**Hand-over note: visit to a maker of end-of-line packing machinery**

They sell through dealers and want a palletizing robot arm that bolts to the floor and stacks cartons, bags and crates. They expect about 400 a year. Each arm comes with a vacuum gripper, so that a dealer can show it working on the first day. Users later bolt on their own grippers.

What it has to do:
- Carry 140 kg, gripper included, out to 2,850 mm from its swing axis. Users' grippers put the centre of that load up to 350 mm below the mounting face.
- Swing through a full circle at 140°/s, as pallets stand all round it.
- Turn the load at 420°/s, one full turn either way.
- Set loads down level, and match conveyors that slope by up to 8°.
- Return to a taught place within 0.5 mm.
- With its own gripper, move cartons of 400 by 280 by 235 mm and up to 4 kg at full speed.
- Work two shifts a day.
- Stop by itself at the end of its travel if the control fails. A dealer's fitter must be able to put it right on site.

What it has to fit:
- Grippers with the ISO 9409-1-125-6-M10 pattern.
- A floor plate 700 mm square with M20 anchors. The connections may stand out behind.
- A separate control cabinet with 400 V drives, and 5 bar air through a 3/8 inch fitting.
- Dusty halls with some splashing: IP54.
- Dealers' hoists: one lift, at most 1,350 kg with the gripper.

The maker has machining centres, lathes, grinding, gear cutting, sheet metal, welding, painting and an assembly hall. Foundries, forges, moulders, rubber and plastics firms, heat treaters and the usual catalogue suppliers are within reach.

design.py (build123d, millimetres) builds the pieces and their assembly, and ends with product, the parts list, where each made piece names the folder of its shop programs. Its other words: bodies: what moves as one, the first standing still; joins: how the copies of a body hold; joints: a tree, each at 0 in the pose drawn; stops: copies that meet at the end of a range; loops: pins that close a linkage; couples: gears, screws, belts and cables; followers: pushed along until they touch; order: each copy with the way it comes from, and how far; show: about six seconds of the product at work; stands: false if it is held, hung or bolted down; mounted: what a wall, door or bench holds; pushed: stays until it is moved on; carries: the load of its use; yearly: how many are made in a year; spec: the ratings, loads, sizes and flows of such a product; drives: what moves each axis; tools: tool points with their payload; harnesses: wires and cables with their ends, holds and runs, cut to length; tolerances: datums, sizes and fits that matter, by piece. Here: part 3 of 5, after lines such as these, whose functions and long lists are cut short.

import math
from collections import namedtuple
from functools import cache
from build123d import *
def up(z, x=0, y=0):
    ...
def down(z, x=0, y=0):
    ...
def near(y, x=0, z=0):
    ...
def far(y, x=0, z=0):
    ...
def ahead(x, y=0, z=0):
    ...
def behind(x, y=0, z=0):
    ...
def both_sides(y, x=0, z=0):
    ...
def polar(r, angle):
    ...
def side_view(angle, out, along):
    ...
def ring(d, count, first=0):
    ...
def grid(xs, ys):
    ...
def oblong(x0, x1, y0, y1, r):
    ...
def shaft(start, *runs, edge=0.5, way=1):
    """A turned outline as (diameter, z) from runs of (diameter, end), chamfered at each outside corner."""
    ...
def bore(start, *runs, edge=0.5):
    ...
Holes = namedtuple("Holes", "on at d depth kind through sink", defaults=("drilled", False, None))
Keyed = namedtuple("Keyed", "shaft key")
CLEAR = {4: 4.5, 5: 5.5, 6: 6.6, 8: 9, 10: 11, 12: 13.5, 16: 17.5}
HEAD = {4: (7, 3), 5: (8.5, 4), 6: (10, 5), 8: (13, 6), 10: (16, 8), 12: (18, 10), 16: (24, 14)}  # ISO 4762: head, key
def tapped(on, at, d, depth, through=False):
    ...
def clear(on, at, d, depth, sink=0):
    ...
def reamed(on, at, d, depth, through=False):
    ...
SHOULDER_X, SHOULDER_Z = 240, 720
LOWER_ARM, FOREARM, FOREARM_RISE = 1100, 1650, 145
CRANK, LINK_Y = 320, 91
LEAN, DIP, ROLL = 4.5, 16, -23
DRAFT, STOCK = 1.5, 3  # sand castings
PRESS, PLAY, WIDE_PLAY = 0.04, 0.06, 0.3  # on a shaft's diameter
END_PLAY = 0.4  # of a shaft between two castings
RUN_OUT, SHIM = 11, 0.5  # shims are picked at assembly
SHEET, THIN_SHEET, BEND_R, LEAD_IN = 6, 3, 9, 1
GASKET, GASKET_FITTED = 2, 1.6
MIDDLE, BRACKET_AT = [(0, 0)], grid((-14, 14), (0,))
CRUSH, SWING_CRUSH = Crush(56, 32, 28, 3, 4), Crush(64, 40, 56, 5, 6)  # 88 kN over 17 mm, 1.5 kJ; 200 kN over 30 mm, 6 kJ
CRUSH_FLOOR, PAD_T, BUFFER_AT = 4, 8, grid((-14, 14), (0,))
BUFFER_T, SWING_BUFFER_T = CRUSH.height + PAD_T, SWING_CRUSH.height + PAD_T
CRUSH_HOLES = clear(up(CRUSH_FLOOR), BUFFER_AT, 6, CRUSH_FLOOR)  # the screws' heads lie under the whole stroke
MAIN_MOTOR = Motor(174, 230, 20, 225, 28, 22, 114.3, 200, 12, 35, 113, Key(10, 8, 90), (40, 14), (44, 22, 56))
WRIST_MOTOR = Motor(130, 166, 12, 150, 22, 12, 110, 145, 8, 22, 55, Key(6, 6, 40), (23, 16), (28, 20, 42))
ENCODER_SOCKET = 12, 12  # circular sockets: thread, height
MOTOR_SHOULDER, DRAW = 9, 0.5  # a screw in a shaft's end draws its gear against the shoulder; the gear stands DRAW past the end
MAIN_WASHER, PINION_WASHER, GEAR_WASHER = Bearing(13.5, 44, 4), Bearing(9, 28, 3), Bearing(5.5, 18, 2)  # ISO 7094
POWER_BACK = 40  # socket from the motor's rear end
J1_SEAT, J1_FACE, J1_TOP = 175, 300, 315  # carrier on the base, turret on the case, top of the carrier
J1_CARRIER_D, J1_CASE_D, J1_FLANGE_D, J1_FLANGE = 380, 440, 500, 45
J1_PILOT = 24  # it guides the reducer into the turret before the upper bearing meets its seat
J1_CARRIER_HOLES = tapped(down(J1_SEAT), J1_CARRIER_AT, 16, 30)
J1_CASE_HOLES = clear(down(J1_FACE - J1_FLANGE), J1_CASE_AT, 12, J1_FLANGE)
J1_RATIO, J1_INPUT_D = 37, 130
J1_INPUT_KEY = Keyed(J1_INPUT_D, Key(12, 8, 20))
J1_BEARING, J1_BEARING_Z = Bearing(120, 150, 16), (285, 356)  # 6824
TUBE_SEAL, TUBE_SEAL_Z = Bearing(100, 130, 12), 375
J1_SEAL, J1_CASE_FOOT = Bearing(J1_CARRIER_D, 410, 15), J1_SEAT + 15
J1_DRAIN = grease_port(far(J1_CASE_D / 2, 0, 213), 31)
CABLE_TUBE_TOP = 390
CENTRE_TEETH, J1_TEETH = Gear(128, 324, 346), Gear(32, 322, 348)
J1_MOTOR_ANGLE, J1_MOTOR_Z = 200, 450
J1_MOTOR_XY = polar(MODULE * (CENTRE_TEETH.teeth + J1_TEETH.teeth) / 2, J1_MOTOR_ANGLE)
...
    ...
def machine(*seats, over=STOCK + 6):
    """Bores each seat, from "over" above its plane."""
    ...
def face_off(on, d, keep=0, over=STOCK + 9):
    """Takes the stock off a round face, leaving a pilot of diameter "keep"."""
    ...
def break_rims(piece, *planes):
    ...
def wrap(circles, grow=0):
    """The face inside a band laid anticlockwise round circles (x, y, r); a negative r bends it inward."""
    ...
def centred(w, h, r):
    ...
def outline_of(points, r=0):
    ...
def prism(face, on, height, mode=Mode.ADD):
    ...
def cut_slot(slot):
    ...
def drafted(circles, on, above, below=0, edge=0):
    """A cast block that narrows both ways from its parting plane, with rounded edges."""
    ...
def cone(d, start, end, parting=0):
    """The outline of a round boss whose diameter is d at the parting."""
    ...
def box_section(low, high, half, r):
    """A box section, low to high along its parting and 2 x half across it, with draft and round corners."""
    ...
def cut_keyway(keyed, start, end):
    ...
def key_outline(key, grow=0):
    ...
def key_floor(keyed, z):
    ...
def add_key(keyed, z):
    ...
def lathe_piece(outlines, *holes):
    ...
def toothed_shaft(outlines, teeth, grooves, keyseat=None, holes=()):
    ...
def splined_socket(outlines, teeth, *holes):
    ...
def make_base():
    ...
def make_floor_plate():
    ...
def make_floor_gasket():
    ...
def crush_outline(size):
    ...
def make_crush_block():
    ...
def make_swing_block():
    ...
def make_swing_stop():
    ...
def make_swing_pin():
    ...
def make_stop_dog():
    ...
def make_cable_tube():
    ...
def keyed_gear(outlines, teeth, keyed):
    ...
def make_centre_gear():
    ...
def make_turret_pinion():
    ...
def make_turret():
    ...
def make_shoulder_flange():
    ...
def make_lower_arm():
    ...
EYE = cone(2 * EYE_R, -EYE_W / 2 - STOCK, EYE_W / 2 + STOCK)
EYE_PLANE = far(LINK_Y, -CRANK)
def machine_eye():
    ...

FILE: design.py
@cache
def crank_outside():
    with BuildPart() as crank:
        turned(cone(2 * CRANK_HUB_R, CRANK_BACK, HUB_Y + STOCK, LINK_Y), on=far(0))
        fillet(crank.edges().sort_by(Axis.Y)[0], 8)
        add(drafted([(-CRANK, 0, LEVER_END_R), (0, 0, LEVER_ROOT_R)], near(LINK_Y), LEVER_W / 2, LEVER_W / 2, 8))
        lug = [(*side_view(angle + 90 * way, STOCK - BUFFER_T - 4, -way * r), 4) for angle, way in zip(CRANK_LUG_ANGLES, (-1, 1)) for r in (217, 164)[::way]]
        add(drafted(lug, near(LINK_Y), CRUSH.length / 2, CRUSH.length / 2))
        turned(EYE, on=EYE_PLANE)
    return crank.part


def make_crank():
    with BuildPart() as crank:
        add(crank_outside())
        face_off(CRANK_SEAT.on, 2 * CRANK_HUB_R + 4)
        machine(CRANK_SEAT)
        for ends in LUG_FLANKS:
            prism(wrap([(*end, 9) for end in ends]), near(HUB_Y), HUB_Y - STOP_IN, Mode.SUBTRACT)
        machine_eye()
        drill(*CRANK_HOLES)
    return crank.part


CLEVISES = [Plane((0, 0, z), (polar(1, CLEVIS_ANGLE)[0], 0, way * polar(1, CLEVIS_ANGLE)[1]), (0, -1, 0)) for z, way in ((0, 1), (LOWER_ARM, -1))]  # x points into the link


@cache
def rear_link_outside():
    half, knee_x = LINK_DEPTH / 2, LINK_BEND - LINK_BOW
    end_x, end_z = polar(70, CLEVIS_ANGLE)
    bow = [(end_x, end_z, half), (knee_x, LINK_KNEE, half - LINK_BEND), (knee_x, LOWER_ARM - LINK_KNEE, half - LINK_BEND),
           (end_x, LOWER_ARM - end_z, half), (knee_x, LOWER_ARM - LINK_KNEE, LINK_BEND + half), (knee_x, LINK_KNEE, LINK_BEND + half)]
    with BuildPart() as link:
        add(drafted(bow, near(0), LINK_W / 2, LINK_W / 2, 12))
        for on, way in zip(CLEVISES, (1, -1)):
            add(drafted([(0, 0, CLEVIS_R), (56, -way * 3, half + 9)], on, CLEVIS_W / 2 - 2, CLEVIS_W / 2 - 2, 8))
            turned(cone(76, -CLEVIS_W / 2 - STOCK, CLEVIS_W / 2 + STOCK), on=on)
    return link.part


@cache
def rear_link_room():
    with BuildPart() as room:
        for on in CLEVISES:
            add(drafted(oblong(-90, CLEVIS_THROAT, -85, 85, 12), on, CLEVIS_GAP / 2, CLEVIS_GAP / 2, 5))
    return room.part


def make_rear_link():
    with BuildPart() as link:
        add(rear_link_outside())
        add(rear_link_room(), mode=Mode.SUBTRACT)
        for z in (0, LOWER_ARM):
            for on in both_sides(CLEVIS_W / 2, 0, z):
                face_off(on, 80)
        machine(*CLEVIS_SEATS)
        break_rims(link, *both_sides(CLEVIS_W / 2))
    return link.part


def make_link_pin():
    return lathe_piece(LINK_PIN)


def make_link_bush():
    return lathe_piece(LINK_BUSH)


def make_elbow_shaft():
    return lathe_piece(ELBOW_SHAFT, *ELBOW_DRAW_HOLES)


def make_elbow_spacer():
    return lathe_piece(ELBOW_SPACER)


def make_elbow_cap():
    return lathe_piece(ELBOW_CAP, CAP_HOLES)


@cache
def elbow_housing_outside():
    section = lambda x, w, h, r: Plane((x, 0, FOREARM_RISE), (0, 0, 1), (1, 0, 0)).location * box_section(-h / 2, h / 2, w / 2, r)
    with BuildPart() as tail:
        add(drafted([(-CRANK, 0, EYE_R - 12), (-10, 2, BOSS_R - 8)], near(LINK_Y), 80, 14, 6))
        prism(outline_of([(-60, 0), (-230, 66), (-400, 66), (-400, 0)]), up(-100), 200, Mode.SUBTRACT)
        for x, r, depth in ((-228, 27, 20), (-138, 23, 48)):  # pockets in its far side
            add(drafted([(x, 0, r - 4), (-94, 0, r)], near(LINK_Y + 14), depth, edge=3), mode=Mode.SUBTRACT)
    with BuildPart() as housing:
        loft([section(GEARBOX - STOCK, GEARBOX_W, GEARBOX_H + 6, GEARBOX_R), section(GEAR_ROOM_END - 6, GEARBOX_W, GEARBOX_H + 6, GEARBOX_R),
              section(GEAR_ROOM_END + 14, GEARBOX_W - 22, GEARBOX_H + 18, 74), section(NOSE - 22, NOSE_D - 12, NOSE_D - 12, 92)], ruled=True)
        turned([(0, NOSE - 30), (NOSE_D - 10, NOSE - 26), (NOSE_D, NOSE - 20), (NOSE_D, NOSE + STOCK), (0, NOSE + 2 * STOCK)], on=ahead(0, 0, FOREARM_RISE))
        turned(cone(2 * BOSS_R, -BOSS_Y - STOCK, BOSS_Y + STOCK), on=near(0))
        add(drafted([(-22, 22, 30), (-22, 110, 20), (-66, 110, 20)], near(0), 92, 92, 10))
        add(drafted(centred(*ELBOW_PAD, 8), ELBOW_BRACKET.offset(-8), 8 + STOCK))
        add(tail.part)
        turned(EYE, on=EYE_PLANE)
    return housing.part


@cache
def elbow_housing_room():
    with BuildPart() as room:
        add(drafted([(-MOTOR_Y + 8, 0, GEAR_ROOM_R), (MOTOR_Y - 8, 0, GEAR_ROOM_R)], ahead(GEARBOX - 2 * STOCK, 0, FOREARM_RISE), GEAR_ROOM_END - GEARBOX + 2 * STOCK, edge=5))
        turned([(46, GEARBOX), (46, NOSE + 2 * STOCK)], on=ahead(0, 0, FOREARM_RISE))
        land = BOSS_Y - BOSS_SEATS[0].steps[0][1] + 2
        turned([(52, -BOSS_Y - STOCK), (52, -land - 6), (66, -land), (66, land), (52, land + 6), (52, BOSS_Y + STOCK)], on=near(0))
    return room.part


def make_elbow_housing():
    with BuildPart() as housing:
        add(elbow_housing_outside())
        add(elbow_housing_room(), mode=Mode.SUBTRACT)
        prism(wrap(centred(GEARBOX_W + 10, GEARBOX_H + 10, 16)), GEARBOX_FACE, 2 * STOCK, Mode.SUBTRACT)
        face_off(ELBOW_BRACKET, sum(ELBOW_PAD))
        for seat in BOSS_SEATS:
            face_off(seat.on, 2 * BOSS_R)
        machine(NOSE_SEAT, over=BOSS_R)
        machine(*BOSS_SEATS)
        machine_eye()
        drill(*HOUSING_HOLES)
    return housing.part

def make_motor_plate():
    with BuildPart() as plate:
        prism(wrap(centred(GEARBOX_W, GEARBOX_H + 4, GEARBOX_R - 6)), Plane.XY, PLATE_T)
        machine(*PLATE_SEATS, PLATE_POCKET)
        half = GROOVE_WIDTH * TAIL_RING.cord / 2
        prism(wrap(TAIL_RING_PATH, half) - wrap(TAIL_RING_PATH, -half), Plane.XY, GROOVE_DEPTH * TAIL_RING.cord, Mode.SUBTRACT)
        cut_slot(PLATE_SLOT)
        drill(*PLATE_HOLES)
    return plate.part


def make_pitch_pinion():
    return keyed_gear(PITCH_PINION, PITCH_PINION_TEETH, WRIST_MOTOR)


def make_roll_pinion():
    return keyed_gear(ROLL_PINION, ROLL_TEETH, WRIST_MOTOR)


def make_roll_gear():
    return keyed_gear(ROLL_GEAR, ROLL_TEETH, ROLL_KEY)


PINION_KEYSEAT, BEVEL_KEYSEAT, TAIL_KEYSEAT = key_floor(PINION_KEY, QUILL_END - 11), key_floor(ROLL_KEY, -BEVEL_KEY_BACK), key_floor(ROLL_KEY, ROLL_GEAR_X[1] - 10)


def make_pitch_wheel():
    return toothed_shaft(PITCH_WHEEL, [PITCH_WHEEL_TEETH, TAIL_SPLINE], PITCH_WHEEL_GROOVES)


def make_tail_shaft():
    return toothed_shaft(TAIL_SHAFT, [TAIL_SHAFT_SPLINE], TAIL_SHAFT_GROOVES, TAIL_KEYSEAT, [TAIL_SHAFT_HOLE])


def make_pinion_shaft():
    return toothed_shaft(PINION_SHAFT, [NECK_SPLINE], PINION_SHAFT_GROOVES, PINION_KEYSEAT)


def make_roll_shaft():
    return toothed_shaft(ROLL_SHAFT, [ROLL_SHAFT_SPLINE], ROLL_SHAFT_GROOVES, BEVEL_KEYSEAT)


def make_drive_tube():
    return lathe_piece(DRIVE_TUBE, *DRIVE_TUBE_HOLES)


def make_drive_shaft():
    return lathe_piece(DRIVE_SHAFT, *DRIVE_SHAFT_HOLES)


def make_tail_coupling():
    return splined_socket(TAIL_COUPLING, TAIL_SPLINE, *TAIL_COUPLING_HOLES)


def make_neck_coupling():
    return splined_socket(NECK_COUPLING, NECK_SPLINE, *NECK_COUPLING_HOLES)


def make_shaft_coupling():
    return splined_socket(SHAFT_COUPLING, TAIL_SHAFT_SPLINE, *SHAFT_COUPLING_HOLES)


def make_tail_sleeve():
    return lathe_piece(TAIL_SLEEVE)


@cache
def forearm_outside():
    radii = lambda points: [(x, d / 2) for d, x in points]
    with BuildPart() as arm:
        with BuildSketch(Plane.XZ):
            with BuildLine():
                Polyline(radii([FOREARM_TAPER[-1], (TIP_D, TIP - TIP_FLANGE + 3), (TIP_D, TIP + STOCK), (0, TIP + STOCK + 2), (0, NOSE - 12), (TIP_D - 50, NOSE - 9), (TIP_D - 40, NOSE - 5),
                                (NOSE_D, NOSE - STOCK), (NOSE_D, NOSE + TIP_FLANGE + 2), (FLARE_D + 2, NOSE + TIP_FLANGE + 5), FOREARM_FLARE[0]]))
                Spline(radii(FOREARM_FLARE), tangents=[(1, -0.16), (1, 0)])
                Line(radii([FOREARM_FLARE[-1], FOREARM_TAPER[0]]))
                Spline(radii(FOREARM_TAPER), tangents=[(1, 0), (0.5, 1)])
            make_face()
        revolve(axis=Axis.X)
        for x in PADS:
            turned([(PAD_D + 14, 40), (PAD_D, PAD_Y + STOCK)], on=far(0, x))
        for x in TOP_PAD_X:
            add(drafted(oblong(-TOP_PAD_L / 2, TOP_PAD_L / 2, 36, TOP_PAD_Z, 5), near(0, x), TOP_PAD_W / 2, TOP_PAD_W / 2, 3))
    return arm.part


def make_forearm():
    with BuildPart() as arm:
        add(forearm_outside())
        turned(FOREARM_ROOM, on=ahead(0), mode=Mode.SUBTRACT)
        face_off(behind(NOSE), NOSE_D + 10, NOSE_PILOT - PLAY)
        face_off(behind(NOSE - 5), NOSE_D)
        face_off(FOREARM_SCREW_HOLES.on, NOSE_D + 10, FLARE_D, over=8)
        face_off(TIP_SEAT.on, TIP_D + 10)
        for x in PADS:
            face_off(far(PAD_Y, x), PAD_D + 10)
        machine(TIP_SEAT, ROOT_SEAT, SUPPORT_SEAT)
        break_rims(arm, behind(NOSE), FOREARM_SCREW_HOLES.on, TIP_SEAT.on, FOREARM_PADS.on)
        drill(*FOREARM_HOLES)
    return arm.part


# ================================================================ wrist
@cache
def wrist_housing_outside():
    with BuildPart() as housing:
        turned(NECK_FLARE, on=ahead(0))
        add(drafted(FLARE_PLAN, up(0), WRIST_D / 2, WRIST_D / 2), mode=Mode.INTERSECT)
        turned(DRUM, on=far(0))
        turned([(0, NECK - 11), (TIP_PILOT + 8, NECK - 9), (TIP_PILOT + 16, NECK - 5), (TIP_D, NECK - STOCK), (TIP_D, NECK + TIP_FLANGE + 2), (NECK_D + 6, NECK + TIP_FLANGE + 3),
                (NECK_D, NECK + TIP_FLANGE + 8), (NECK_D - 4, -110), (76, -66), (0, -64)], on=ahead(0))
        add(drafted(centred(20, 116, 6), far(0, NECK + 11), HOSE_PAD_Y + STOCK + 1))
        add(drafted(centred(22, 24, 4), down(-70, J4_ZERO[0], ZERO_EAR_Y - 12), 23, edge=3))
    return housing.part


NECK_CORE = [(64, NECK - 50), (64, -50)]  # it passes the pinions on their shafts


def make_wrist_housing():
    with BuildPart() as housing:
        add(wrist_housing_outside())
        turned(NECK_CORE, on=ahead(0), mode=Mode.SUBTRACT)
        face_off(DRUM_SEAT.on, WRIST_D + 6)
        face_off(DRUM_FAR_SEAT.on, WRIST_D + 6, over=20)
        face_off(behind(NECK), TIP_D + 50, TIP_PILOT - PLAY)
        face_off(NECK_SEAT.on, TIP_D)
        face_off(NECK_HOLES.on, TIP_D + 50, NECK_D + 10, over=6)
        face_off(HOSE_BRACKET_HOLES.on, TIP_D)
        machine(DRUM_SEAT, DRUM_FAR_SEAT, NECK_SEAT, NIPPLE_SPOT)
        drill(NECK_HOLES, *WRIST_HOLES)
    return housing.part


@cache
def hand_housing_outside():
    parting = far(HAND_IN)
    with BuildPart() as housing:
        add(drafted(HAND_CRADLE, parting, 80, 168))
        prism(wrap(HAND_PLAN), up(HAND_FACE - 20), 120, Mode.INTERSECT)
        add(drafted([(-46, HAND_FACE + 22, 22), (46, HAND_FACE + 22, 22), (0, 0, HAND_HEAD_R)], parting, HAND_OUT - HAND_IN - 2, edge=14))
        add(drafted(HAND_RIB, parting, 18, edge=4))
        turned(cone(2 * HAND_HEAD_R + 2, HAND_BEARING_Y - STOCK, HAND_IN + 4, HAND_IN), on=far(0))
        add(drafted(oblong(-28, 28, -116, -93, 8), parting, 0, 11, 4))  # over the upright shaft's lower bearing
        turned(cone(SPINDLE_FLANGE_D + 10, HAND_WALL_Y, SPINDLE_FACE + STOCK), on=far(0))
        add(drafted(oblong(-52, 52, -110, -70, 12), near(HAND_OUT), HAND_OUT - HAND_WALL_Y, edge=5), mode=Mode.SUBTRACT)
    return housing.part


def make_hand_housing():
    with BuildPart() as housing:
        add(hand_housing_outside())
        face_off(HAND_SEAT.on, 2 * HAND_W)
        face_off(HAND_HEAD_SEAT.on, 2 * HAND_HEAD_R + 6)
        face_off(near(DRUM_FAR), 2 * HAND_HEAD_R + 6, HAND_BEARING.bore - K5, 20)
        face_off(near(HAND_IN), 2 * HAND_HEAD_R + 6, FACE_SEAL.bore)
        chamfer(housing.edges().filter_by(GeomType.CIRCLE).filter_by_position(Axis.Y, HAND_BEARING_Y - 0.01, HAND_BEARING_Y + 0.01).sort_by(SortBy.RADIUS)[-1], LEAD_IN)
        face_off(SPINDLE_SEAT.on, SPINDLE_FLANGE_D + 12)
        machine(HAND_SEAT, HAND_HEAD_SEAT, UPRIGHT_SEAT, SPINDLE_SEAT)
        break_rims(housing, HAND_SEAT.on, SPINDLE_SEAT.on)
        face_groove(SPINDLE_RING)
        drill(*HAND_HOLES)
    return housing.part


def make_wrist_cover():
    return lathe_piece(WRIST_COVER, COVER_RIM_HOLES)


def make_end_plate():
    return lathe_piece(END_PLATE, *END_PLATE_HOLES)


def make_spindle_hub():
    with BuildPart() as hub:
        add(splined_socket(SPINDLE_HUB, SPINDLE_SPLINE, *HUB_HOLES))
        face_groove(HUB_RING)
        cut_slot(HUB_SLOT)
    return hub.part


def make_pitch_spindle():
    return toothed_shaft(SPINDLE, [SPINDLE_SPLINE], [SPINDLE_GROOVE], holes=[SPINDLE_END_HOLES, SPINDLE_FLANGE_HOLES, SPINDLE_DOWEL_HOLES])


def make_spindle_collar():
    return lathe_piece(SPINDLE_COLLAR)


def make_neck_sleeve():
    return lathe_piece(NECK_SLEEVE, SLEEVE_HOLES)


def make_neck_spacer():
    return lathe_piece(NECK_SPACER)


def make_bevel_sleeve():
    return lathe_piece(BEVEL_SLEEVE)


def make_thrust_sleeve():
    return lathe_piece(THRUST_SLEEVE)


def make_upright_shaft():
    return toothed_shaft(UPRIGHT_SHAFT, [UPRIGHT_TEETH], [UPRIGHT_GROOVE], BEVEL_KEYSEAT)


def keeper_blank():
    with BuildSketch() as blank:
        add(wrap(KEEPER))
        Circle(UPRIGHT_SEAT.steps[1][0] / 2, mode=Mode.SUBTRACT)
        with Locations(*KEEPER_AT):
            Circle(CLEAR[6] / 2, mode=Mode.SUBTRACT)
    return blank.face()


def make_bearing_keeper():
    return flat_piece(keeper_blank(), THIN_SHEET)


def make_roll_wheel():
    return keyed_gear(ROLL_WHEEL, ROLL_WHEEL_TEETH, INPUT_KEY)


def make_tool_flange():
    with BuildPart() as flange:
        turned(*TOOL_FLANGE)
        cut_slot(TOOL_SLOT)
        drill(*TOOL_HOLES, TOOL_ZERO)
    return flange.part


# ================================================================ sheet pieces and gripper
def pierced(points, r, holes):
    with BuildSketch() as blank:
        add(outline_of(points, r))
        with Locations(*holes):
            Circle(CLEAR[6] / 2, mode=Mode.SUBTRACT)
    return blank.face()


def flat_piece(blank, thickness, *holes):
    with BuildPart() as piece:
        prism(blank, Plane.XY, thickness)
        if holes:
            drill(*holes)
    return piece.part


SHIELD_THREADS = tapped(up(SHEET, *OUTLET_XZ), BRACKET_AT, 6, SHEET, True)
HOSE_CLIPS = tapped(up(HOSE_BRACKET_T), HOSE_CLIP_XZ, 6, HOSE_BRACKET_T, True)
HOSE_FOOT = clear(up(HOSE_BRACKET_T, HOSE_BRACKET_HOLES.on.origin.X), HOSE_BRACKET_HOLES.at, 6, HOSE_BRACKET_T)


def shield_blank():
    return pierced(SHIELD, 6, grid(SHIELD_X, (0,)))


def make_cable_shield():
    return flat_piece(shield_blank(), SHEET, SHIELD_THREADS)


def hose_bracket_blank():
    return outline_of(HOSE_BRACKET, 8)


def make_hose_bracket():
    return flat_piece(hose_bracket_blank(), HOSE_BRACKET_T, HOSE_CLIPS, HOSE_FOOT)


def angle_clip(angle):
    return tapped(near(-angle.toe), [angle.clip], 6, SHEET, True)


def angle_bracket(angle, holes=None):
    """A foot on z = 0 with two screws, and a leg bent up at its -y end."""
    with BuildPart() as bracket:
        with BuildSketch(Plane.YZ) as section:
            Polygon((angle.heel, 0), (angle.heel, SHEET), (SHEET - angle.toe, SHEET), (SHEET - angle.toe, angle.height), (-angle.toe, angle.height), (-angle.toe, 0), align=None)
            fillet(section.vertices().sort_by_distance((SHEET - angle.toe, SHEET))[0], BEND_R)
            fillet(section.vertices().sort_by_distance((-angle.toe, 0))[0], BEND_R + SHEET)
        extrude(amount=angle.width / 2, both=True)
        if angle.top < angle.width:
            for side in (1, -1):
                prism(outline_of([(side * angle.width / 2, ANGLE_SHOULDER), (side * angle.width / 2, angle.height), (side * angle.top / 2, angle.height)]), near(SHEET - angle.toe), SHEET, Mode.SUBTRACT)
        drill(clear(up(SHEET), BRACKET_AT, 6, SHEET), holes or angle_clip(angle))
    return bracket.part


def make_trunk_bracket():
    return angle_bracket(TRUNK_ANGLE)


def make_panel_bracket():
    return angle_bracket(PANEL_ANGLE)


def make_outlet_bracket():
    return angle_bracket(OUTLET_ANGLE, OUTLET_HOLES)


def make_hose_stand():
    return angle_bracket(STAND_ANGLE)


def make_gripper_adapter():
    return lathe_piece(ADAPTER, *ADAPTER_HOLES)


BEAM = oblong(-BEAM_W / 2, BEAM_W / 2, *BEAM_Y, 10)


def make_gripper_beam():
    with BuildPart() as beam:
        prism(wrap(BEAM), up(BEAM_Z), BEAM_T)
        drill(*BEAM_HOLES, LEAD_CLIP_HOLE)
    return beam.part


def make_gripper_post():
    return lathe_piece(POST)


def make_cup_plate():
    with BuildPart() as plate:
        prism(outline_of(CUP_PLATE, 12), up(0), CUP_PLATE_T)
        break_rims(plate, down(0), up(CUP_PLATE_T))
        drill(*CUP_PLATE_HOLES)
    return plate.part


# ================================================================ bought parts
@cache
def make_screw(d, length):
    """ISO 4762."""
    with BuildPart() as screw:
        turned(shaft(-length, (d, 0), (HEAD[d][0], d), edge=0.05 * d))
        prism(outline_of(ring(HEAD[d][1] / math.cos(math.pi / 6), 6)), down(d), 0.55 * d, Mode.SUBTRACT)
    return screw.part


@cache
def make_set_screw(d, length):
    """ISO 4026."""
    with BuildPart() as screw:
        turned(shaft(-length, (d, 0), edge=0.15 * d))
        prism(outline_of(ring(d / 2 / math.cos(math.pi / 6), 6)), down(0), d / 3, Mode.SUBTRACT)
    return screw.part


def hexagon(flats, start, end):
    prism(outline_of(ring(flats / math.cos(math.pi / 6), 6)), up(start), end - start)


def make_nut(d, flats, height):
    with BuildPart() as nut:
        hexagon(flats, 0, height)
        Hole(d / 2)
    return nut.part


def make_locknut():
    """KM7."""
    with BuildPart() as nut:
        turned(shaft(0, (52, LOCKNUT_T), edge=1), bore(0, (PIN_THREAD[0], LOCKNUT_T), edge=0))
        with PolarLocations(26, 4):
            Box(4, 5, 20, mode=Mode.SUBTRACT)
    return nut.part


def make_dowel(d, length):
    return lathe_piece((shaft(0, (d, length), edge=0.1 * d), None))


@cache
def make_key(size):
    with BuildPart() as key:
        prism(key_outline(size), Plane.XY, size.height)
    return key.part


def race(size):
    return size.bore + 0.32 * (size.outside - size.bore)


def track(size):
    return race(size) - 0.04 * (size.outside - size.bore)


@cache
def make_inner_ring(size):
    return lathe_piece((shaft(0, (race(size), 0.15 * size.width), (track(size), 0.85 * size.width), (race(size), size.width), edge=0), bore(0, (size.bore, size.width))))


@cache
def make_outer_ring(size):
    """With its balls or rollers, which stand back from both faces."""
    lip, back = size.outside + size.bore - race(size), 0.15 * size.width + 0.02
    return lathe_piece((shaft(0, (size.outside, size.width)), bore(0, (lip, back), (track(size) + 0.04, size.width - back), (lip, size.width), edge=0)))


@cache
def make_needle_bearing(size, oversize=PRESS):
    return lathe_piece((shaft(0, (size.outside + oversize, size.width)), bore(0, (size.bore + 0.04, size.width))))


@cache
def make_flat_ring(size):
    return lathe_piece((shaft(0, (size.outside, size.width), edge=0), bore(0, (size.bore + 0.1, size.width), edge=0)))


@cache
def make_lip_seal(size):
    d, outside, width = size
    lip = [(d - 0.4 + out * (outside - d), along * width) for out, along in ((0.16, 0), (0, 0.6), (0.12, 0.9), (0.26, 0.9), (0.36, 0.3), (0.76, 0.3), (0.76, 1))]
    return lathe_piece((shaft(0, (outside + 0.1, width)), lip))


def make_face_seal():
    d, outside, width = FACE_SEAL
    return lathe_piece(([(outside, -0.3), (outside, 0.8), (d + 9, width)], [(outside - 4, -0.3), (d + 8, 2), (d + 7, 1), (d - 0.2, 1), (d - 0.2, width)]))


@cache
def make_circlip(clip):
    inside, outside = sorted((clip.groove, clip.edge))
    with BuildPart() as circlip:
        turned(shaft(0, (outside, clip.width), edge=0), bore(0, (inside, clip.width), edge=0))
        Box(outside, 0.15 * clip.seat, 3 * clip.width, align=(Align.MIN, Align.CENTER, Align.CENTER), mode=Mode.SUBTRACT)
    return circlip.part

@cache
def make_buffer(size):
    with BuildPart() as buffer:
        prism(wrap(crush_outline(size)), down(0), PAD_T)
        drill(Holes(up(0), BUFFER_AT, HEAD[6][0] + 1, PAD_T, through=True))
    return buffer.part


def ring_bore(size):
    return size.bore if isinstance(size, FaceRing) else round(size.pilot - 2 * GROOVE_DEPTH * size.cord, 1)


def ring_groove(size):
    start, end = size.z - GROOVE_WIDTH * size.cord / 2, size.z + GROOVE_WIDTH * size.cord / 2
    turned(shaft(start, (size.pilot + 1, end), edge=0), bore(start, (ring_bore(size), end), edge=0), mode=Mode.SUBTRACT)


def face_groove(size):
    floor = -GROOVE_DEPTH * size.cord
    turned(shaft(floor, (size.bore + 2 * GROOVE_WIDTH * size.cord, 1), edge=0), bore(floor, (size.bore, 1), edge=0), size.on, Mode.SUBTRACT)


def in_groove(size):
    return size.on.offset(-GROOVE_DEPTH * size.cord / 2).location


def make_tail_o_ring():
    path = wrap(TAIL_RING_PATH).outer_wire()
    with BuildPart() as o_ring:
        with BuildSketch(Plane(path @ 0, (0, 0, 1), path % 0)):
            Circle(TAIL_RING.cord / 2)
        sweep(path=path)
    return o_ring.part


@cache
def cord_ring(inside, cord):
    with BuildPart() as o_ring:
        Torus((inside + cord) / 2, cord / 2)
    return o_ring.part


def make_o_ring(size):
    return cord_ring(ring_bore(size), size.cord)


def octagon(flats, r=4):
    return outline_of(ring(flats / math.cos(math.pi / 8), 8, 22.5), r)


def power_socket(motor):
    return Plane((0, -motor.frame / 2 - motor.socket[1], motor.length - POWER_BACK), (0, 0, -1), (0, -1, 0))


def encoder_socket(motor):
    return Plane((0, 3 - motor.frame / 2 - ENCODER_SOCKET[1], motor.length + motor.cap / 2), (0, 0, -1), (0, -1, 0))


def motor_rooms(motor):
    """Inside a motor: the journal's diameter, then (diameter, start, end) of the rotor and of the brake."""
    return motor.shaft + 5, (0.56 * motor.frame, motor.flange + 10, motor.length - 72), (0.74 * motor.frame, motor.length - 50, motor.length - 12)


@cache
def make_motor_stator(motor):
    journal, rotor, brake = motor_rooms(motor)
    with BuildPart() as stator:
        with BuildSketch():
            Rectangle(motor.frame, motor.frame)
            Circle(motor.corners / 2, mode=Mode.INTERSECT)
        extrude(amount=motor.flange)
        turned(shaft(-8, (motor.pilot - PLAY / 2, 1)))
        prism(octagon(motor.frame - 4), up(motor.flange), motor.length - motor.flange)
        prism(octagon(motor.frame), down(motor.length), POWER_BACK + 22)
        turned(shaft(-motor.socket[1], (motor.socket[0] + 4, -11), (motor.socket[0], 0)), on=power_socket(motor))
        turned(bore(-8, (journal + 0.1, rotor[1] - 1), (rotor[0] + 1, rotor[2] + 1), (journal + 0.1, brake[1]), (brake[0], motor.length), edge=0), mode=Mode.SUBTRACT)
        ring_groove(MAIN_MOTOR_RING._replace(pilot=motor.pilot))
        drill(motor_holes(motor))
    return stator.part


def motor_holes(motor):
    return clear(up(motor.flange), ring(motor.circle, 4, 45), motor.screw, motor.flange)


def shaft_thread(motor):
    """DIN 332."""
    return tapped(down(-motor.reach), MIDDLE, motor.screw, 2.5 * motor.screw)


@cache
def make_motor_rotor(motor):
    journal, (d, start, end), _ = motor_rooms(motor)
    with BuildPart() as rotor:
        turned(shaft(-motor.reach, (motor.shaft + K5, -MOTOR_SHOULDER), (journal, start), (d, end), (journal, motor.length - 4), (12, motor.length + 14)))
        add_key(motor, 2 + motor.key.length / 2 - motor.reach)
        drill(shaft_thread(motor))
    return rotor.part


@cache
def make_motor_brake(motor):
    journal, _, (d, start, end) = motor_rooms(motor)
    return lathe_piece((shaft(start, (d, end - 12), (d - 16, end - 6), (d - 4, end)), bore(start, (journal + 0.4, end))))


@cache
def make_motor_encoder(motor):
    return lathe_piece((shaft(motor.length, (0.5 * motor.frame, motor.length + 2), (58, motor.length + motor.cap - 3)), bore(motor.length, (12.2, motor.length + 15), (0, motor.length + motor.cap - 3), edge=0)))


@cache
def make_motor_cap(motor):
    top = motor.length + motor.cap
    with BuildPart() as cap:
        prism(octagon(motor.frame - 6, 12), up(motor.length), motor.cap)
        fillet(cap.edges().group_by(Axis.Z)[-1], 4)
        turned([(0.62 * motor.frame, top), (0.58 * motor.frame, top + motor.hump)])
        fillet(cap.edges().group_by(Axis.Z)[-1], 6)
        turned(shaft(-ENCODER_SOCKET[1] - 1, (ENCODER_SOCKET[0], 0)), on=encoder_socket(motor))
        prism(octagon(motor.frame - 14, 9), up(motor.length), motor.cap - 3, Mode.SUBTRACT)
    return cap.part


@cache
def make_angled_plug(socket, plug):
    d, elbow, leg = plug
    top = elbow + d / 2 - 1
    with BuildPart() as body:
        turned([*shaft(-8, (d, 6), (d - 3, top), edge=1)[:-2], (d - 3, top)], bore(-8, (socket[0], 0), (0, top), edge=0))
        fillet(body.edges().sort_by(Axis.Z)[-1], 0.4 * d)
        turned(shaft(0, (d - 5, leg - 10), (d - 3, leg), edge=1), on=ahead(0, 0, elbow))
    return body.part


def make_turret_reducer_case():
    start, top = J1_CASE_FOOT, J1_FACE + J1_PILOT
    with BuildPart() as case:
        turned(shaft(start, (J1_CASE_D, J1_FACE - J1_FLANGE), (J1_FLANGE_D, J1_FACE), (J1_CASE_D - PLAY, top), edge=1),
               bore(start, (J1_SEAL.outside, start + J1_SEAL.width), (J1_CARRIER_D + 0.1, 220), (350, 275), (J1_CARRIER_D + 0.1, J1_TOP - 3), (GEAR_ROOM_D + 8, top)))
        ring_groove(J1_RING)
        drill(J1_CASE_HOLES, *J1_DRAIN)
    return case.part


def carrier(outlines, seal, *holes):
    with BuildPart() as piece:
        turned(*outlines)
        face_groove(seal)
        drill(*holes)
    return piece.part


def make_turret_reducer_carrier():
    return carrier((shaft(J1_SEAT, (J1_CARRIER_D - PLAY, 219.9), (349, 275.1), (J1_CARRIER_D, J1_TOP), edge=1),
                    bore(J1_SEAT, (TUBE_SEAL.bore + 2, 200), (140, J1_BEARING_Z[0]), (J1_BEARING.outside, J1_TOP))), TUBE_RING, J1_CARRIER_HOLES)


def make_turret_reducer_input():
    low, high = J1_BEARING_Z
    with BuildPart() as tube:
        turned(shaft(low, (J1_BEARING.bore + PRESS, low + J1_BEARING.width), (128, 304), (J1_BEARING.outside - 2, CENTRE_TEETH.start), (J1_INPUT_D + PRESS * 2, CENTRE_TEETH.end), (128, high),
                     (J1_BEARING.bore + PRESS, high + J1_BEARING.width)), bore(low, (TUBE_SEAL.bore + 4, high + J1_BEARING.width)))
        add_key(J1_INPUT_KEY, (CENTRE_TEETH.start + CENTRE_TEETH.end) / 2)
    return tube.part


@cache
def make_shoulder_reducer_case():
    with BuildPart() as case:
        turned(shaft(-CASE_DEPTH, (CASE_PILOT - PLAY, 0), (CASE_D, CASE_FLANGE), (280, CASE_END), edge=1),
               bore(-CASE_DEPTH, (50, 3 - CASE_DEPTH), (CARRIER_D + 0.1, -25), (228, 35), (CARRIER_D + 0.1, CASE_END - CASE_SEAL.width), (CASE_SEAL.outside, CASE_END)))
        ring_groove(CASE_RING)
        drill(CASE_HOLES)
    return case.part


@cache
def make_shoulder_reducer_carrier():
    return carrier((shaft(4 - CASE_DEPTH, (CARRIER_D, -25.1), (227, 35.1), (CARRIER_D - PLAY, CARRIER_FACE), edge=1), bore(4 - CASE_DEPTH, (60, -34), (52.1, 14), (60, CARRIER_FACE))),
                   CARRIER_RING, CARRIER_HOLES, Holes(up(CARRIER_FACE), [GREASE_WAY], 6, CARRIER_FACE + CASE_DEPTH, through=True))


@cache
def make_shoulder_reducer_input():
    floor, top = MOTOR_FACE - MAIN_MOTOR.reach - 2, MOTOR_FACE - 14
    with BuildPart() as gear:
        turned(shaft(4 - CASE_DEPTH, (58, -34.1), (52, 14.1), (58, top)), bore(4 - CASE_DEPTH, (0, floor), (MAIN_MOTOR.shaft + 0.03, top), edge=0))
        cut_keyway(MAIN_MOTOR, floor, top)
    return gear.part


@cache
def make_wrist_reducer_case():
    with BuildPart() as case:
        turned(shaft(-8, (WRIST_PILOT - PLAY, 0), (WRIST_D, WRIST_FLANGE), (178, 45)), bore(-8, (160.1, 10), (146, 30), (160.1, 45)))
        ring_groove(WRIST_RING)
        drill(WRIST_CASE_HOLES)
    return case.part


@cache
def make_wrist_reducer_carrier():
    return carrier((shaft(-6, (160, 9.9), (145, 30.1), (160, OUTPUT_FACE - 16), (OUTPUT_D, OUTPUT_FACE)), bore(-6, (INPUT_D + 0.1, 20), (OUTPUT_BORE, OUTPUT_FACE))),
                   OUTPUT_RING, OUTPUT_HOLES, reamed(up(OUTPUT_FACE), OUTPUT_DOWEL_AT, 8, 12))


@cache
def make_wrist_reducer_input():
    with BuildPart() as tube:
        turned(shaft(INPUT_END, (INPUT_D + PRESS, -10), (INPUT_D + 8, -6.1), (INPUT_D, 20.1), (OUTPUT_BORE - 2, 28)), bore(INPUT_END, (SLEEVE_NEEDLE.bore + 3, 28)))
        add_key(INPUT_KEY, (INPUT_END - 10) / 2)
    return tube.part


@cache
def make_bevel_gear(module, teeth, mate, face, seat, hub, back, front=None, nose=None):
    """A stock straight bevel gear with its apex at the origin and a tooth on +x; without a key it is dowelled. nose: a plain bore (diameter, end) under the teeth."""
    angle, cone_length = math.atan2(teeth, mate), module * math.hypot(teeth, mate) / 2
    pitch, toe = cone_length * math.tan(angle), 1 - face / cone_length
    base = pitch * math.cos(math.radians(20))
    involute = lambda r: math.tan(math.acos(min(base / r, 1))) - math.acos(min(base / r, 1))

    def spot(height, side=0):
        r = pitch + height
        turn = side * ((math.pi / 2 - 0.08) * module / (2 * pitch) + involute(pitch) - involute(r))
        out = r * math.cos(turn) - pitch
        return Vector(cone_length * math.sin(angle) + out * math.cos(angle), r * math.sin(turn), cone_length * math.cos(angle) - out * math.sin(angle))

    heights = [module * h for h in (-1.5, -0.6, 0, 0.5, 1)]
    heel = [spot(h, 1) for h in heights] + [spot(h, -1) for h in heights[::-1]]
    tooth = Solid.make_loft([Wire.make_polygon([p * share for p in heel]) for share in (toe + 0.004, 0.994)], ruled=True)
    root = spot(-1.25 * module)
    front, rim = front or root.Z * toe, min(root.Z + 2 * module, back)
    bores = [nose] * bool(nose) + [(seat.shaft, back)]
    with BuildPart() as gear:
        turned([(bores[0][0] + 2, front), (2 * root.X * toe, root.Z * toe), (2 * root.X, root.Z), (2 * root.X - module, rim), (hub, rim), (hub, back)], bore(front, *bores))
        add([Rot(0, 0, 360 * k / teeth) * tooth for k in range(teeth)])
        if seat.key:
            cut_keyway(seat, nose[1] if nose else 0, back)
        else:
            drill(WHEEL_DOWELS)
    return gear.part


@cache
def make_grease_nipple():
    with BuildPart() as nipple:
        turned([(7, -6), (8, -5.5), (8, 0), (8, 5), (5, 7), (6.5, 9.5), (4, 12)], bore(-6, (2, 12), edge=0))
        hexagon(10, 0, 4)
    return nipple.part


def clip_eye(d):
    return far(0, -d / 2 - CLIP_EAR, d / 2 + CLIP_T)


@cache
def make_clip(d):
    """A rubber-lined P-clip, DIN 3016."""
    with BuildPart() as clip:
        prism(wrap(oblong(-d / 2 - CLIP_EAR + 2, 8, 1 - CLIP_W / 2, CLIP_W / 2 - 1, 3)), Plane.XY, CLIP_T)
        turned(shaft(-CLIP_W / 2, (d + 2 * CLIP_T - 0.4, CLIP_W / 2)), bore(-CLIP_W / 2, (d, CLIP_W / 2)), clip_eye(d))
        drill(CLIP_HOLE)
    return clip.part


CLIP_HOLE = clear(up(CLIP_T), MIDDLE, 6, CLIP_T)


@cache
def make_grommet(d):
    return lathe_piece((shaft(-16, (GROMMET_HOLE + 0.3, 0), (GROMMET_RIM, 5), edge=1), bore(-16, (d, 5), edge=2)))


def make_trunk_grommet():
    return lathe_piece((shaft(CABLE_TUBE_TOP + 1, (LID_D + 1.5, LID_TOP), edge=1), bore(CABLE_TUBE_TOP + 1, (TRUNK_D, LID_TOP), edge=2)))


Contacts = namedtuple("Contacts", "d columns rows")
POWER_CONTACTS = Contacts(9, (-26, -10), (-27, -9, 9, 27)), Contacts(9, (10, 26), (27,)), Contacts(6, (8, 18, 28), (-27, -12)), Contacts(2.5, (9, 15, 21, 27), (2, 8, 14))  # 70, 70, 40 and 10 A
SIGNAL_CONTACTS = Contacts(2.5, (-9, -3, 3, 9), range(-27, 28, 6)),


def make_panel_socket(housing, insert):
    w, h = housing.cut
    with BuildPart() as socket:
        prism(wrap(centred(*housing.flange, 4)), Plane.XY, SOCKET_FLANGE)
        prism(wrap(centred(w + 7, h + 9, 5)), Plane.XY, 28)
        prism(wrap(centred(w - 2, h - 2, 3)), down(0), SHEET + 5)
        prism(wrap(centred(w - 1, h, 3)), down(28), 14, Mode.SUBTRACT)
        drill(*(Holes(up(14), grid(columns, rows), d, 10, through=True) for d, columns, rows in insert), clear(up(SOCKET_FLANGE), housing.screws, 4, SOCKET_FLANGE))
    return socket.part


EARTH_BAR_HOLES, EARTH_PITCH = clear(up(EARTH_BAR[2]), EARTH_SCREWS, 6, EARTH_BAR[2]), 9


def make_earth_bar():
    with BuildPart() as bar:
        Box(*EARTH_BAR, align=(Align.CENTER, Align.CENTER, Align.MIN))
        drill(EARTH_BAR_HOLES, Holes(EARTH_BAR_HOLES.on, [(0, EARTH_PITCH * (k - 2.5)) for k in range(6)], 5, 8, through=True))
    return bar.part


def make_outlet(way_through):
    """A bulkhead fitting with the same mouth at both ends."""
    with BuildPart() as outlet:
        hexagon(19, 0, 5)
        turned(shaft(-SHEET - OUTLET_END, (14, -SHEET - 8), (OUTLET_THREAD, 1), (14, OUTLET_END)))
        if way_through:
            Hole(way_through / 2)
    return outlet.part


BATTERY_DEPTH = 62


def make_battery_box():
    with BuildPart() as box:
        prism(wrap(centred(168, 52, 6)), Plane.XY, SOCKET_FLANGE)
        prism(wrap(centred(BATTERY_CUT[0] - 2, BATTERY_CUT[1] - 2, 6)), down(14), BATTERY_DEPTH + 14)
        drill(clear(up(SOCKET_FLANGE), BATTERY_SCREWS, 4, SOCKET_FLANGE))
    return box.part


@cache
def make_earth_washer():
    with BuildPart() as washer:
        turned(shaft(0, (11, EARTH_WASHER_T), edge=0), bore(0, (6.4, EARTH_WASHER_T), edge=0))
        with PolarLocations(5.5, 12):
            Box(2.4, 0.6, 2, mode=Mode.SUBTRACT)
    return washer.part


def make_air_inlet():
    with BuildPart() as inlet:
        hexagon(24, 0, 14)
        turned(shaft(-20, (AIR_D, 1)))
        turned(bore(-20, (8, 3), (AIR_THREAD[0], 14), edge=0), mode=Mode.SUBTRACT)
    return inlet.part


STEM_TOP, STEM_TEE, STEM_TEE_L = 18, 30, 14
STEM_END = -CUP_DROP - CUP_PLATE_Z


@cache
def make_suction_stem():
    with BuildPart() as stem:
        turned(shaft(STEM_END + 12, (30, STEM_END + 20), (19, STEM_END + 52), (11, -CUP_PLATE_T - 14), (16, STEM_TOP)))
        hexagon(22, -CUP_PLATE_T - 7, -CUP_PLATE_T)
        turned(bore(STEM_END + 12, (5, STEM_TOP - 9), (8, STEM_TOP), edge=0), mode=Mode.SUBTRACT)
    return stem.part


@cache
def make_stem_tee():
    with BuildPart() as tee:
        turned(shaft(STEM_TOP - 6, (8, STEM_TOP), (13, STEM_TEE + 7)))
        turned(shaft(-STEM_TEE_L, (11, STEM_TEE_L)), on=far(0, 0, STEM_TEE))
        drill(Holes(down(STEM_TOP - 6), MIDDLE, 5, STEM_TEE - STEM_TOP + 9, through=True), Holes(far(STEM_TEE_L, 0, STEM_TEE), MIDDLE, 4, 2 * STEM_TEE_L, through=True))
    return tee.part


@cache
def make_suction_cup():
    return lathe_piece(([(46, STEM_END), (46, STEM_END + 2), (40, STEM_END + 8), (30, STEM_END + 12)], [(41, STEM_END), (30, STEM_END + 6), (5, STEM_END + 7), (5, STEM_END + 12)]))


EJECTOR_HOLES, RESERVOIR_HOLE, SENSOR_THREADS = tapped(down(0), EJECTOR_AT, 6, 13), tapped(down(0), MIDDLE, 8, 13), tapped(up(0), SENSOR_HOLES.at, 6, 13)
VACUUM_PORTS, AIR_PORT, SIGNAL_PORT, SENSOR_PORT = [(40, -18), (-40, -18)], (8, 16), (-14, 16), (-38, 16)
PORT_H = 8
RESERVOIR_PORTS = near(-RESERVOIR[0] / 2 - PORT_H, 0, 110), behind(-RESERVOIR[0] / 2 - PORT_H, 0, 74)


def make_ejector():
    with BuildPart() as unit:
        prism(wrap(centred(*EJECTOR[:2], 3)), Plane.XY, 26)
        for x in (-37, 0, 37):  # valve, nozzle with filter, vacuum switch
            prism(wrap(centred(35, EJECTOR[1] - 4, 3)), up(26, x), EJECTOR[2] - 36)
        prism(wrap(centred(*EJECTOR[:2], 3)), down(EJECTOR[2]), 10)
        for port in (*VACUUM_PORTS, AIR_PORT, SIGNAL_PORT, SENSOR_PORT):
            turned(shaft(-1, (12, PORT_H)), on=up(EJECTOR[2], *port))
        drill(EJECTOR_HOLES)
    return unit.part


def make_reservoir():
    with BuildPart() as tank:
        turned(shaft(0, (18, 44), (RESERVOIR[0] - 4, RESERVOIR[1] - 36), (RESERVOIR[0], RESERVOIR[1]), edge=2))
        for mouth in RESERVOIR_PORTS:
            turned(shaft(-2 * PORT_H, (11, 0)), on=mouth)
        drill(RESERVOIR_HOLE)
    return tank.part


SENSOR_SOCKET = behind(-38, 0, -16)


def make_carton_sensor():
    with BuildPart() as sensor:
        prism(wrap(centred(62, 62, 5)), down(0), 38)
        turned(shaft(-112, (52, -37), edge=2))
        turned(shaft(-10, (8, 0)), on=SENSOR_SOCKET)
        drill(SENSOR_THREADS, Holes(down(-112), MIDDLE, 40, 3, through=True))
    return sensor.part


def make_carton():
    with BuildPart() as carton:
        Box(*CARTON, align=(Align.CENTER, Align.CENTER, Align.MAX))
        fillet(carton.edges(), 3)
    return carton.part


# ================================================================ places
def at(frame, plane=Plane.XY, turn=0):
    return frame * plane.location * Rot(0, 0, turn)


def heads(frame, *patterns, lift=0):
    """A place on the bearing face of each hole."""
    return [at(frame, h.on) * Pos(x, y, lift - (h.sink[1] if h.sink else 0)) for h in patterns for x, y in h.at]


def on_floor(frame, seat):
    """At the bottom of a seat, looking out of it."""
    return at(frame, seat.on.offset(-seat.steps[-1][1]))


def in_clip_groove(frame, groove):
    return frame * Pos(0, 0, groove.start + 0.05)


FLOOR = Location()
SHOULDER = Pos(SHOULDER_X, 0, SHOULDER_Z)
ARM, CRANK_AT = SHOULDER * Rot(0, LEAN, 0), SHOULDER * Rot(0, DIP, 0)
ELBOW = ARM * Pos(0, 0, LOWER_ARM) * Rot(0, DIP - LEAN, 0)
LINK = CRANK_AT * Pos(-CRANK, LINK_Y, 0) * Rot(0, LEAN - DIP, 0)
TUBE = ELBOW * Pos(0, 0, FOREARM_RISE)
WRIST = TUBE * Pos(FOREARM, 0, 0)
HAND = WRIST * Rot(0, -DIP, 0)
TOOL = HAND * Pos(0, 0, -FLANGE_DROP) * Rot(0, 0, ROLL)
HUBS = [at(SHOULDER, side) for side in both_sides(HUB_Y)]
CASES = [at(ARM, ARM_SEAT.on), at(CRANK_AT, CRANK_SEAT.on)]
MAIN_MOTORS = [J1_MOTOR.location, *(hub * Pos(0, 0, MOTOR_FACE) for hub in HUBS)]
J1_PINION_AT, CENTRE_GEAR_AT = at(FLOOR, up(0, *J1_MOTOR_XY), J1_MOTOR_ANGLE - 180), Rot(0, 0, J1_MOTOR_ANGLE + 180 / CENTRE_TEETH.teeth)
EARS = [at(ARM, side) for side in both_sides(0, 0, LOWER_ARM)]
PINS = [at(LINK, far(0, 0, z)) for z in (0, LOWER_ARM)]
PIN_SIDES = [at(LINK, side) for z in (0, LOWER_ARM) for side in both_sides(0, 0, z)]
SHAFTS, NECK_AT = at(TUBE, ahead(0)), at(WRIST, ahead(0))
MOTOR_PLATE = at(ELBOW, GEARBOX_FACE)
WRIST_MOTORS = [at(MOTOR_PLATE, seat.on, 180) for seat in PLATE_SEATS]
TAIL_PINIONS = [at(TUBE, ahead(0, -MOTOR_Y)), at(TUBE, ahead(0, MOTOR_Y), 180 / ROLL_TEETH.teeth)]
WRIST_CASES = [at(WRIST, DRUM_SEAT.on), at(HAND, HAND_SEAT.on)]
OUTPUTS = [at(HAND, DRUM_SEAT.on), at(HAND, HAND_SEAT.on, -ROLL)]
COVER_AT, FLANGE_AT = (place * Pos(0, 0, OUTPUT_FACE) for place in OUTPUTS)
SPINDLE_AT, UPRIGHT = at(HAND, far(0)), at(HAND, up(0, 0, UPRIGHT_Y))
UPRIGHT_SHAFT_AT, ROLL_WHEEL_TURN = at(UPRIGHT, turn=-90), 90 + 180 / ROLL_WHEEL_TEETH.teeth
GEAR_KEYS = [at(NECK_AT, PINION_KEYSEAT), at(SHAFTS, TAIL_KEYSEAT), at(NECK_AT, BEVEL_KEYSEAT), at(UPRIGHT_SHAFT_AT, BEVEL_KEYSEAT)]
SHAFT_BEARINGS, STEADIES = [SHAFTS * Pos(0, 0, TAIL_BALL_X), NECK_AT * Pos(0, 0, NECK_BALL_X)], [SHAFTS * Pos(0, 0, x) for x in STEADY_X]
J1_PINION_END, PINION_ENDS, ROLL_GEAR_END = at(J1_PINION_AT, down(J1_PINION_SEAT)), [at(place, up(GEAR_SEAT_END)) for place in TAIL_PINIONS], at(SHAFTS, down(ROLL_GEAR_X[0]))
KEEPER_PLACE = at(HAND, UPRIGHT_SEAT.on)
BUFFERS = [at(frame, face) for frame, faces in ((FLOOR, TURRET_BUFFERS), (CRANK_AT, CRANK_BUFFERS), (ARM, [ARM_BUFFER])) for face in faces]
CRUSH_BLOCKS, SWING_BLOCKS = [place * Pos(0, 0, -BUFFER_T) for place in BUFFERS], [face.offset(-SWING_BUFFER_T).location for face in SWING_BUFFERS]
TUBE_ENDS, SHAFT_ENDS = ([at(SHAFTS, up(start)), at(SHAFTS, down(end))] for start, end in ((TUBE_START, TUBE_END), (SHAFT_START, SHAFT_END)))
TUBE_PINS = [at(end, side) for end, r in zip(TUBE_ENDS, (TUBE_D / 2 - TUBE_PIN_L - 0.2, TUBE_BORE / 2 + 0.2)) for side in both_sides(r, 0, PIN_Z)]
END_PLATE_AT = COVER_AT * Pos(0, 0, HUB_FLOOR + SHIM)
BEVEL_WHEELS = [at(WRIST, far(0), 180), at(HAND, near(UPRIGHT_Y), 90)]
GREASE_INLETS = [at(frame, holes.on) for frame, holes in ((FLOOR, TURRET_INLET[0]), (HUBS[0], FLANGE_INLET), (HUBS[1], FLANGE_INLET), (WRIST, WRIST_NIPPLE), (ELBOW, TAIL_INLET[0]),
                                                          *((TUBE, inlet[0]) for inlet in SPLINE_INLETS))]
GREASE_OUTLETS = [at(frame, holes[0].on) for frame, holes in ((FLOOR, J1_DRAIN), (ARM, ARM_OUTLET), (CRANK_AT, CRANK_OUTLET), (HAND, HAND_OUTLET), (ELBOW, TAIL_OUTLET))]
PANEL_BACK, FLOOR_PLATE_AT = (face.location * Pos(0, 0, GASKET_FITTED) for face in (PANEL, FLOOR_HOLES.on))
PANEL_FRONT, EARTH_FOOT = PANEL_BACK * Pos(0, 0, SHEET), at(PANEL_BACK, down(0, *EARTH_AT))
CUP_PLATE_TOP = TOOL * Pos(0, 0, CUP_PLATE_Z)
UNDER_PLATE = down(-CUP_PLATE_T)
STEMS = [CUP_PLATE_TOP * Pos(x, y) for x, y in CUP_AT]
EJECTOR_PLACE, RESERVOIR_PLACE, SENSOR_PLACE = CUP_PLATE_TOP * Pos(*EJECTOR_XY), CUP_PLATE_TOP * Pos(*RESERVOIR_XY), TOOL * Pos(*SENSOR_AT, BEAM_Z)
BRACKETS = [at(PANEL_BACK, PANEL_BRACKET), TURRET_BRACKET.location, at(ELBOW, ELBOW_BRACKET), at(CUP_PLATE_TOP, up(0, *STAND_XY), 90), at(TUBE, OUTLET_BRACKET), at(ARM, ARM_BRACKET)]
OUTLETS = heads(BRACKETS[4], OUTLET_HOLES)
TRUNK_CLIPS = heads(BRACKETS[0], angle_clip(PANEL_ANGLE)) + heads(BRACKETS[1], angle_clip(TRUNK_ANGLE))
ARM_CLIPS = [heads(BRACKETS[k], angle_clip(TRUNK_ANGLE))[0] * Rot(0, 0, turn) for k, turn in ((5, 90), (2, -90))]
DRESS_CLIPS = [*(at(TUBE, far(PAD_Y, x), turn) for x, turn in zip(FOREARM_CLIP_X, (-90, -90, 90))),
               *(at(WRIST, far(HOSE_PAD_Y + HOSE_BRACKET_T, *xz), turn) for xz, turn in zip(HOSE_CLIP_XZ, (-90, -50))), heads(BRACKETS[3], angle_clip(STAND_ANGLE))[0] * Rot(0, 0, -70)]
LEAD_CLIP = at(TOOL, LEAD_CLIP_HOLE.on, 90)
GROMMETS = [*(seat.on.location for seat in GROMMET_SEATS), at(ARM, ARM_GROMMET_SEAT.on)]
MOTORS = [*((place, MAIN_MOTOR) for place in MAIN_MOTORS), *((place, WRIST_MOTOR) for place in WRIST_MOTORS)]
POWER_PLUGS = [at(place, power_socket(motor), turn) for (place, motor), turn in zip(MOTORS, (0, -30, 30, -30, -20))]
ENCODER_PLUGS = [at(place, encoder_socket(motor), turn) for (place, motor), turn in zip(MOTORS, (45, -50, 50, -45, -45))]

def copies(name, *numbers):
    """One number: the first so many copies. Two: from the one to the other."""
    first, last = (1, *numbers)[-2:]
    return [f"{name}-{k}" for k in range(first, last + 1)]


def each(number, *names):
    return [f"{name}-{number}" for name in names]


def spot(frame, *local):
    return [round(v, 3) for v in (frame * Pos(*(local or (0, 0, 0)))).position]


def way(frame, *local):
    return [round(v, 6) for v in (frame * Pos(*(local or (0, 0, 1)))).position - frame.position]


if __name__ == "__main__":
    pitch_bevel_pinion = make_bevel_gear(3, *PITCH_BEVELS, 14, PINION_KEY, 46, -NECK_NUT_FACE - SHIM, nose=(NOSE_NEEDLE.outside, 1 - NOSE_NEEDLE_X))
    pitch_bevel_wheel = make_bevel_gear(3, *PITCH_BEVELS[::-1], 14, INPUT_KEY, 88, -DRUM_NEAR - 10, INPUT_END - DRUM_NEAR)
    roll_bevel_pinion = make_bevel_gear(2, *ROLL_BEVELS, 12, ROLL_KEY, 28, ROLL_PINION_BACK, ROLL_PINION_FRONT)
    roll_bevel_wheel = make_bevel_gear(2, *ROLL_BEVELS[::-1], 12, Keyed(INPUT_D, None), 82, UPRIGHT_Y / 2, 17)
    shoulder_flange, trunk_bracket, link_pin, link_bush, locknut = make_shoulder_flange(), make_trunk_bracket(), make_link_pin(), make_link_bush(), make_locknut()
    elbow_cap, shaft_coupling, thrust_sleeve, post = make_elbow_cap(), make_shaft_coupling(), make_thrust_sleeve(), make_gripper_post()
    large_dowel, small_dowel, wheel_dowel, stem_nut, outlet_nut = make_dowel(10, 28), make_dowel(8, 20), make_dowel(4, 10), make_nut(16, 24, 8), make_nut(OUTLET_THREAD, 19, 5)
    crush, swing_block, tube_pin, shaft_pin = make_crush_block(), make_swing_block(), make_dowel(PIN_D, TUBE_PIN_L), make_dowel(PIN_D, SHAFT_PIN_L)
    assembly = Compound(children=[
        FLOOR * make_base(),  # Base-1
        FLOOR_HOLES.on.location * make_floor_gasket(),  # Floor gasket-1
        FLOOR_PLATE_AT * make_floor_plate(),  # Floor plate-1
        *[place * make_screw(6, 16) for place in heads(FLOOR, FLOOR_HOLES, lift=GASKET_FITTED + THIN_SHEET)],  # Floor screw
        SWING_SEAT.on.location * make_swing_pin(),  # Swing pin-1
        SWING_SEAT.on.location * Pos(0, 0, END_PLAY / 2) * Rot(0, 0, SWING_TILT) * make_swing_stop(),  # Swing stop-1
        FLOOR * make_stop_dog(),  # Stop dog-1
        *[place * make_screw(12, 30) for place in heads(FLOOR, DOG_HOLES)],  # Dog screw
        *[place * crush for place in CRUSH_BLOCKS],  # Crush block
        *[place * make_buffer(CRUSH) for place in BUFFERS],  # Buffer
        *[place * swing_block for place in SWING_BLOCKS],  # Swing block
        *[face.location * make_buffer(SWING_CRUSH) for face in SWING_BUFFERS],  # Swing buffer
        *[place * make_screw(6, 12) for block in CRUSH_BLOCKS + SWING_BLOCKS for place in heads(block, CRUSH_HOLES)],  # Buffer screw
        FLOOR * make_cable_tube(),  # Cable tube-1
        FLOOR * make_turret_reducer_carrier(),  # Turret reducer carrier-1
        FLOOR * make_turret_reducer_case(),  # Turret reducer case-1
        CENTRE_GEAR_AT * make_turret_reducer_input(),  # Turret reducer input-1
        Pos(0, 0, J1_RING.z) * make_o_ring(J1_RING),  # Turret O-ring-1
        *[Pos(0, 0, z) * make_inner_ring(J1_BEARING) for z in J1_BEARING_Z],  # Centre bearing inner
        *[Pos(0, 0, z) * make_outer_ring(J1_BEARING) for z in J1_BEARING_Z],  # Centre bearing outer
        CENTRE_GEAR_AT * make_centre_gear(),  # Centre gear-1
        at(FLOOR, down(TUBE_SEAL_Z + TUBE_SEAL.width)) * make_lip_seal(TUBE_SEAL),  # Tube seal-1
        Pos(0, 0, J1_CASE_FOOT) * make_lip_seal(J1_SEAL),  # Turret seal-1
        *[place * make_screw(16, 60) for place in heads(FLOOR, BASE_SCREW_HOLES)],  # Base screw
        *[place * make_screw(12, 65) for place in heads(FLOOR, J1_CASE_HOLES)],  # Turret screw
        FLOOR * make_turret(),  # Turret-1
        *[place * make_set_screw(20, 12) for place in heads(FLOOR, *LIFT_HOLES, lift=-1)],  # Lift plug
        *[place * make_screw(6, 10) for place in heads(FLOOR, SPARE_HOLES)],  # Spare screw
        J1_PINION_AT * make_turret_pinion(),  # Turret pinion-1
        J1_PINION_END * make_flat_ring(MAIN_WASHER),  # Turret pinion washer-1
        J1_PINION_END * Pos(0, 0, MAIN_WASHER.width) * make_screw(12, 25),  # Turret pinion screw-1
        *[place * make_motor_stator(MAIN_MOTOR) for place in MAIN_MOTORS],  # Main motor stator
        *[place * make_motor_rotor(MAIN_MOTOR) for place in (J1_PINION_AT * Pos(0, 0, J1_MOTOR_Z), *MAIN_MOTORS[1:])],  # Main motor rotor
        *[place * make_motor_brake(MAIN_MOTOR) for place in MAIN_MOTORS],  # Main motor brake
        *[place * make_motor_encoder(MAIN_MOTOR) for place in MAIN_MOTORS],  # Main motor encoder
        *[place * make_motor_cap(MAIN_MOTOR) for place in MAIN_MOTORS],  # Main motor cap
        *[place * Pos(0, 0, MAIN_MOTOR_RING.z) * make_o_ring(MAIN_MOTOR_RING) for place in MAIN_MOTORS],  # Main motor O-ring
        *[place * make_screw(12, 40) for motor in MAIN_MOTORS for place in heads(motor, motor_holes(MAIN_MOTOR))],  # Main motor screw
        *[place * make_shoulder_reducer_case() for place in CASES],  # Shoulder reducer case
        *[place * make_shoulder_reducer_carrier() for place in HUBS],  # Shoulder reducer carrier
        *[place * make_shoulder_reducer_input() for place in HUBS],  # Shoulder reducer input
        *[place * Pos(0, 0, CASE_RING.z) * make_o_ring(CASE_RING) for place in CASES],  # Shoulder O-ring
        *[place * Pos(0, 0, CASE_END) * Rot(180, 0, 0) * make_lip_seal(CASE_SEAL) for place in CASES],  # Shoulder seal
        *[place * make_screw(12, 50) for case in CASES for place in heads(case, CASE_HOLES)],  # Hub screw
        *[place * shoulder_flange for place in HUBS],  # Shoulder flange
        *[place * make_screw(12, 35) for hub in HUBS for place in heads(hub, FLANGE_RIM_HOLES)],  # Cheek screw
        *[place * make_screw(16, 45) for hub in HUBS for place in heads(hub, FLANGE_WEB_HOLES)],  # Carrier screw
        *[hub * Pos(*CHEEK_DOWEL_AT[0], FLANGE_SEAT - 14) * large_dowel for hub in HUBS],  # Large dowel
        ARM * make_lower_arm(),  # Lower arm-1
        CRANK_AT * make_crank(),  # Crank-1
        LINK * make_rear_link(),  # Rear link-1
        *[place * link_pin for place in PINS],  # Link pin
        *[place * link_bush for place in PINS],  # Link bush
        *[place * Pos(0, 0, CLEVIS_W / 2 + PIN_HEAD) * locknut for place in PINS],  # Locknut
        *[place * Pos(0, 0, EYE_RIB / 2) * make_inner_ring(PIN_BEARING) for place in PIN_SIDES],  # Link bearing inner
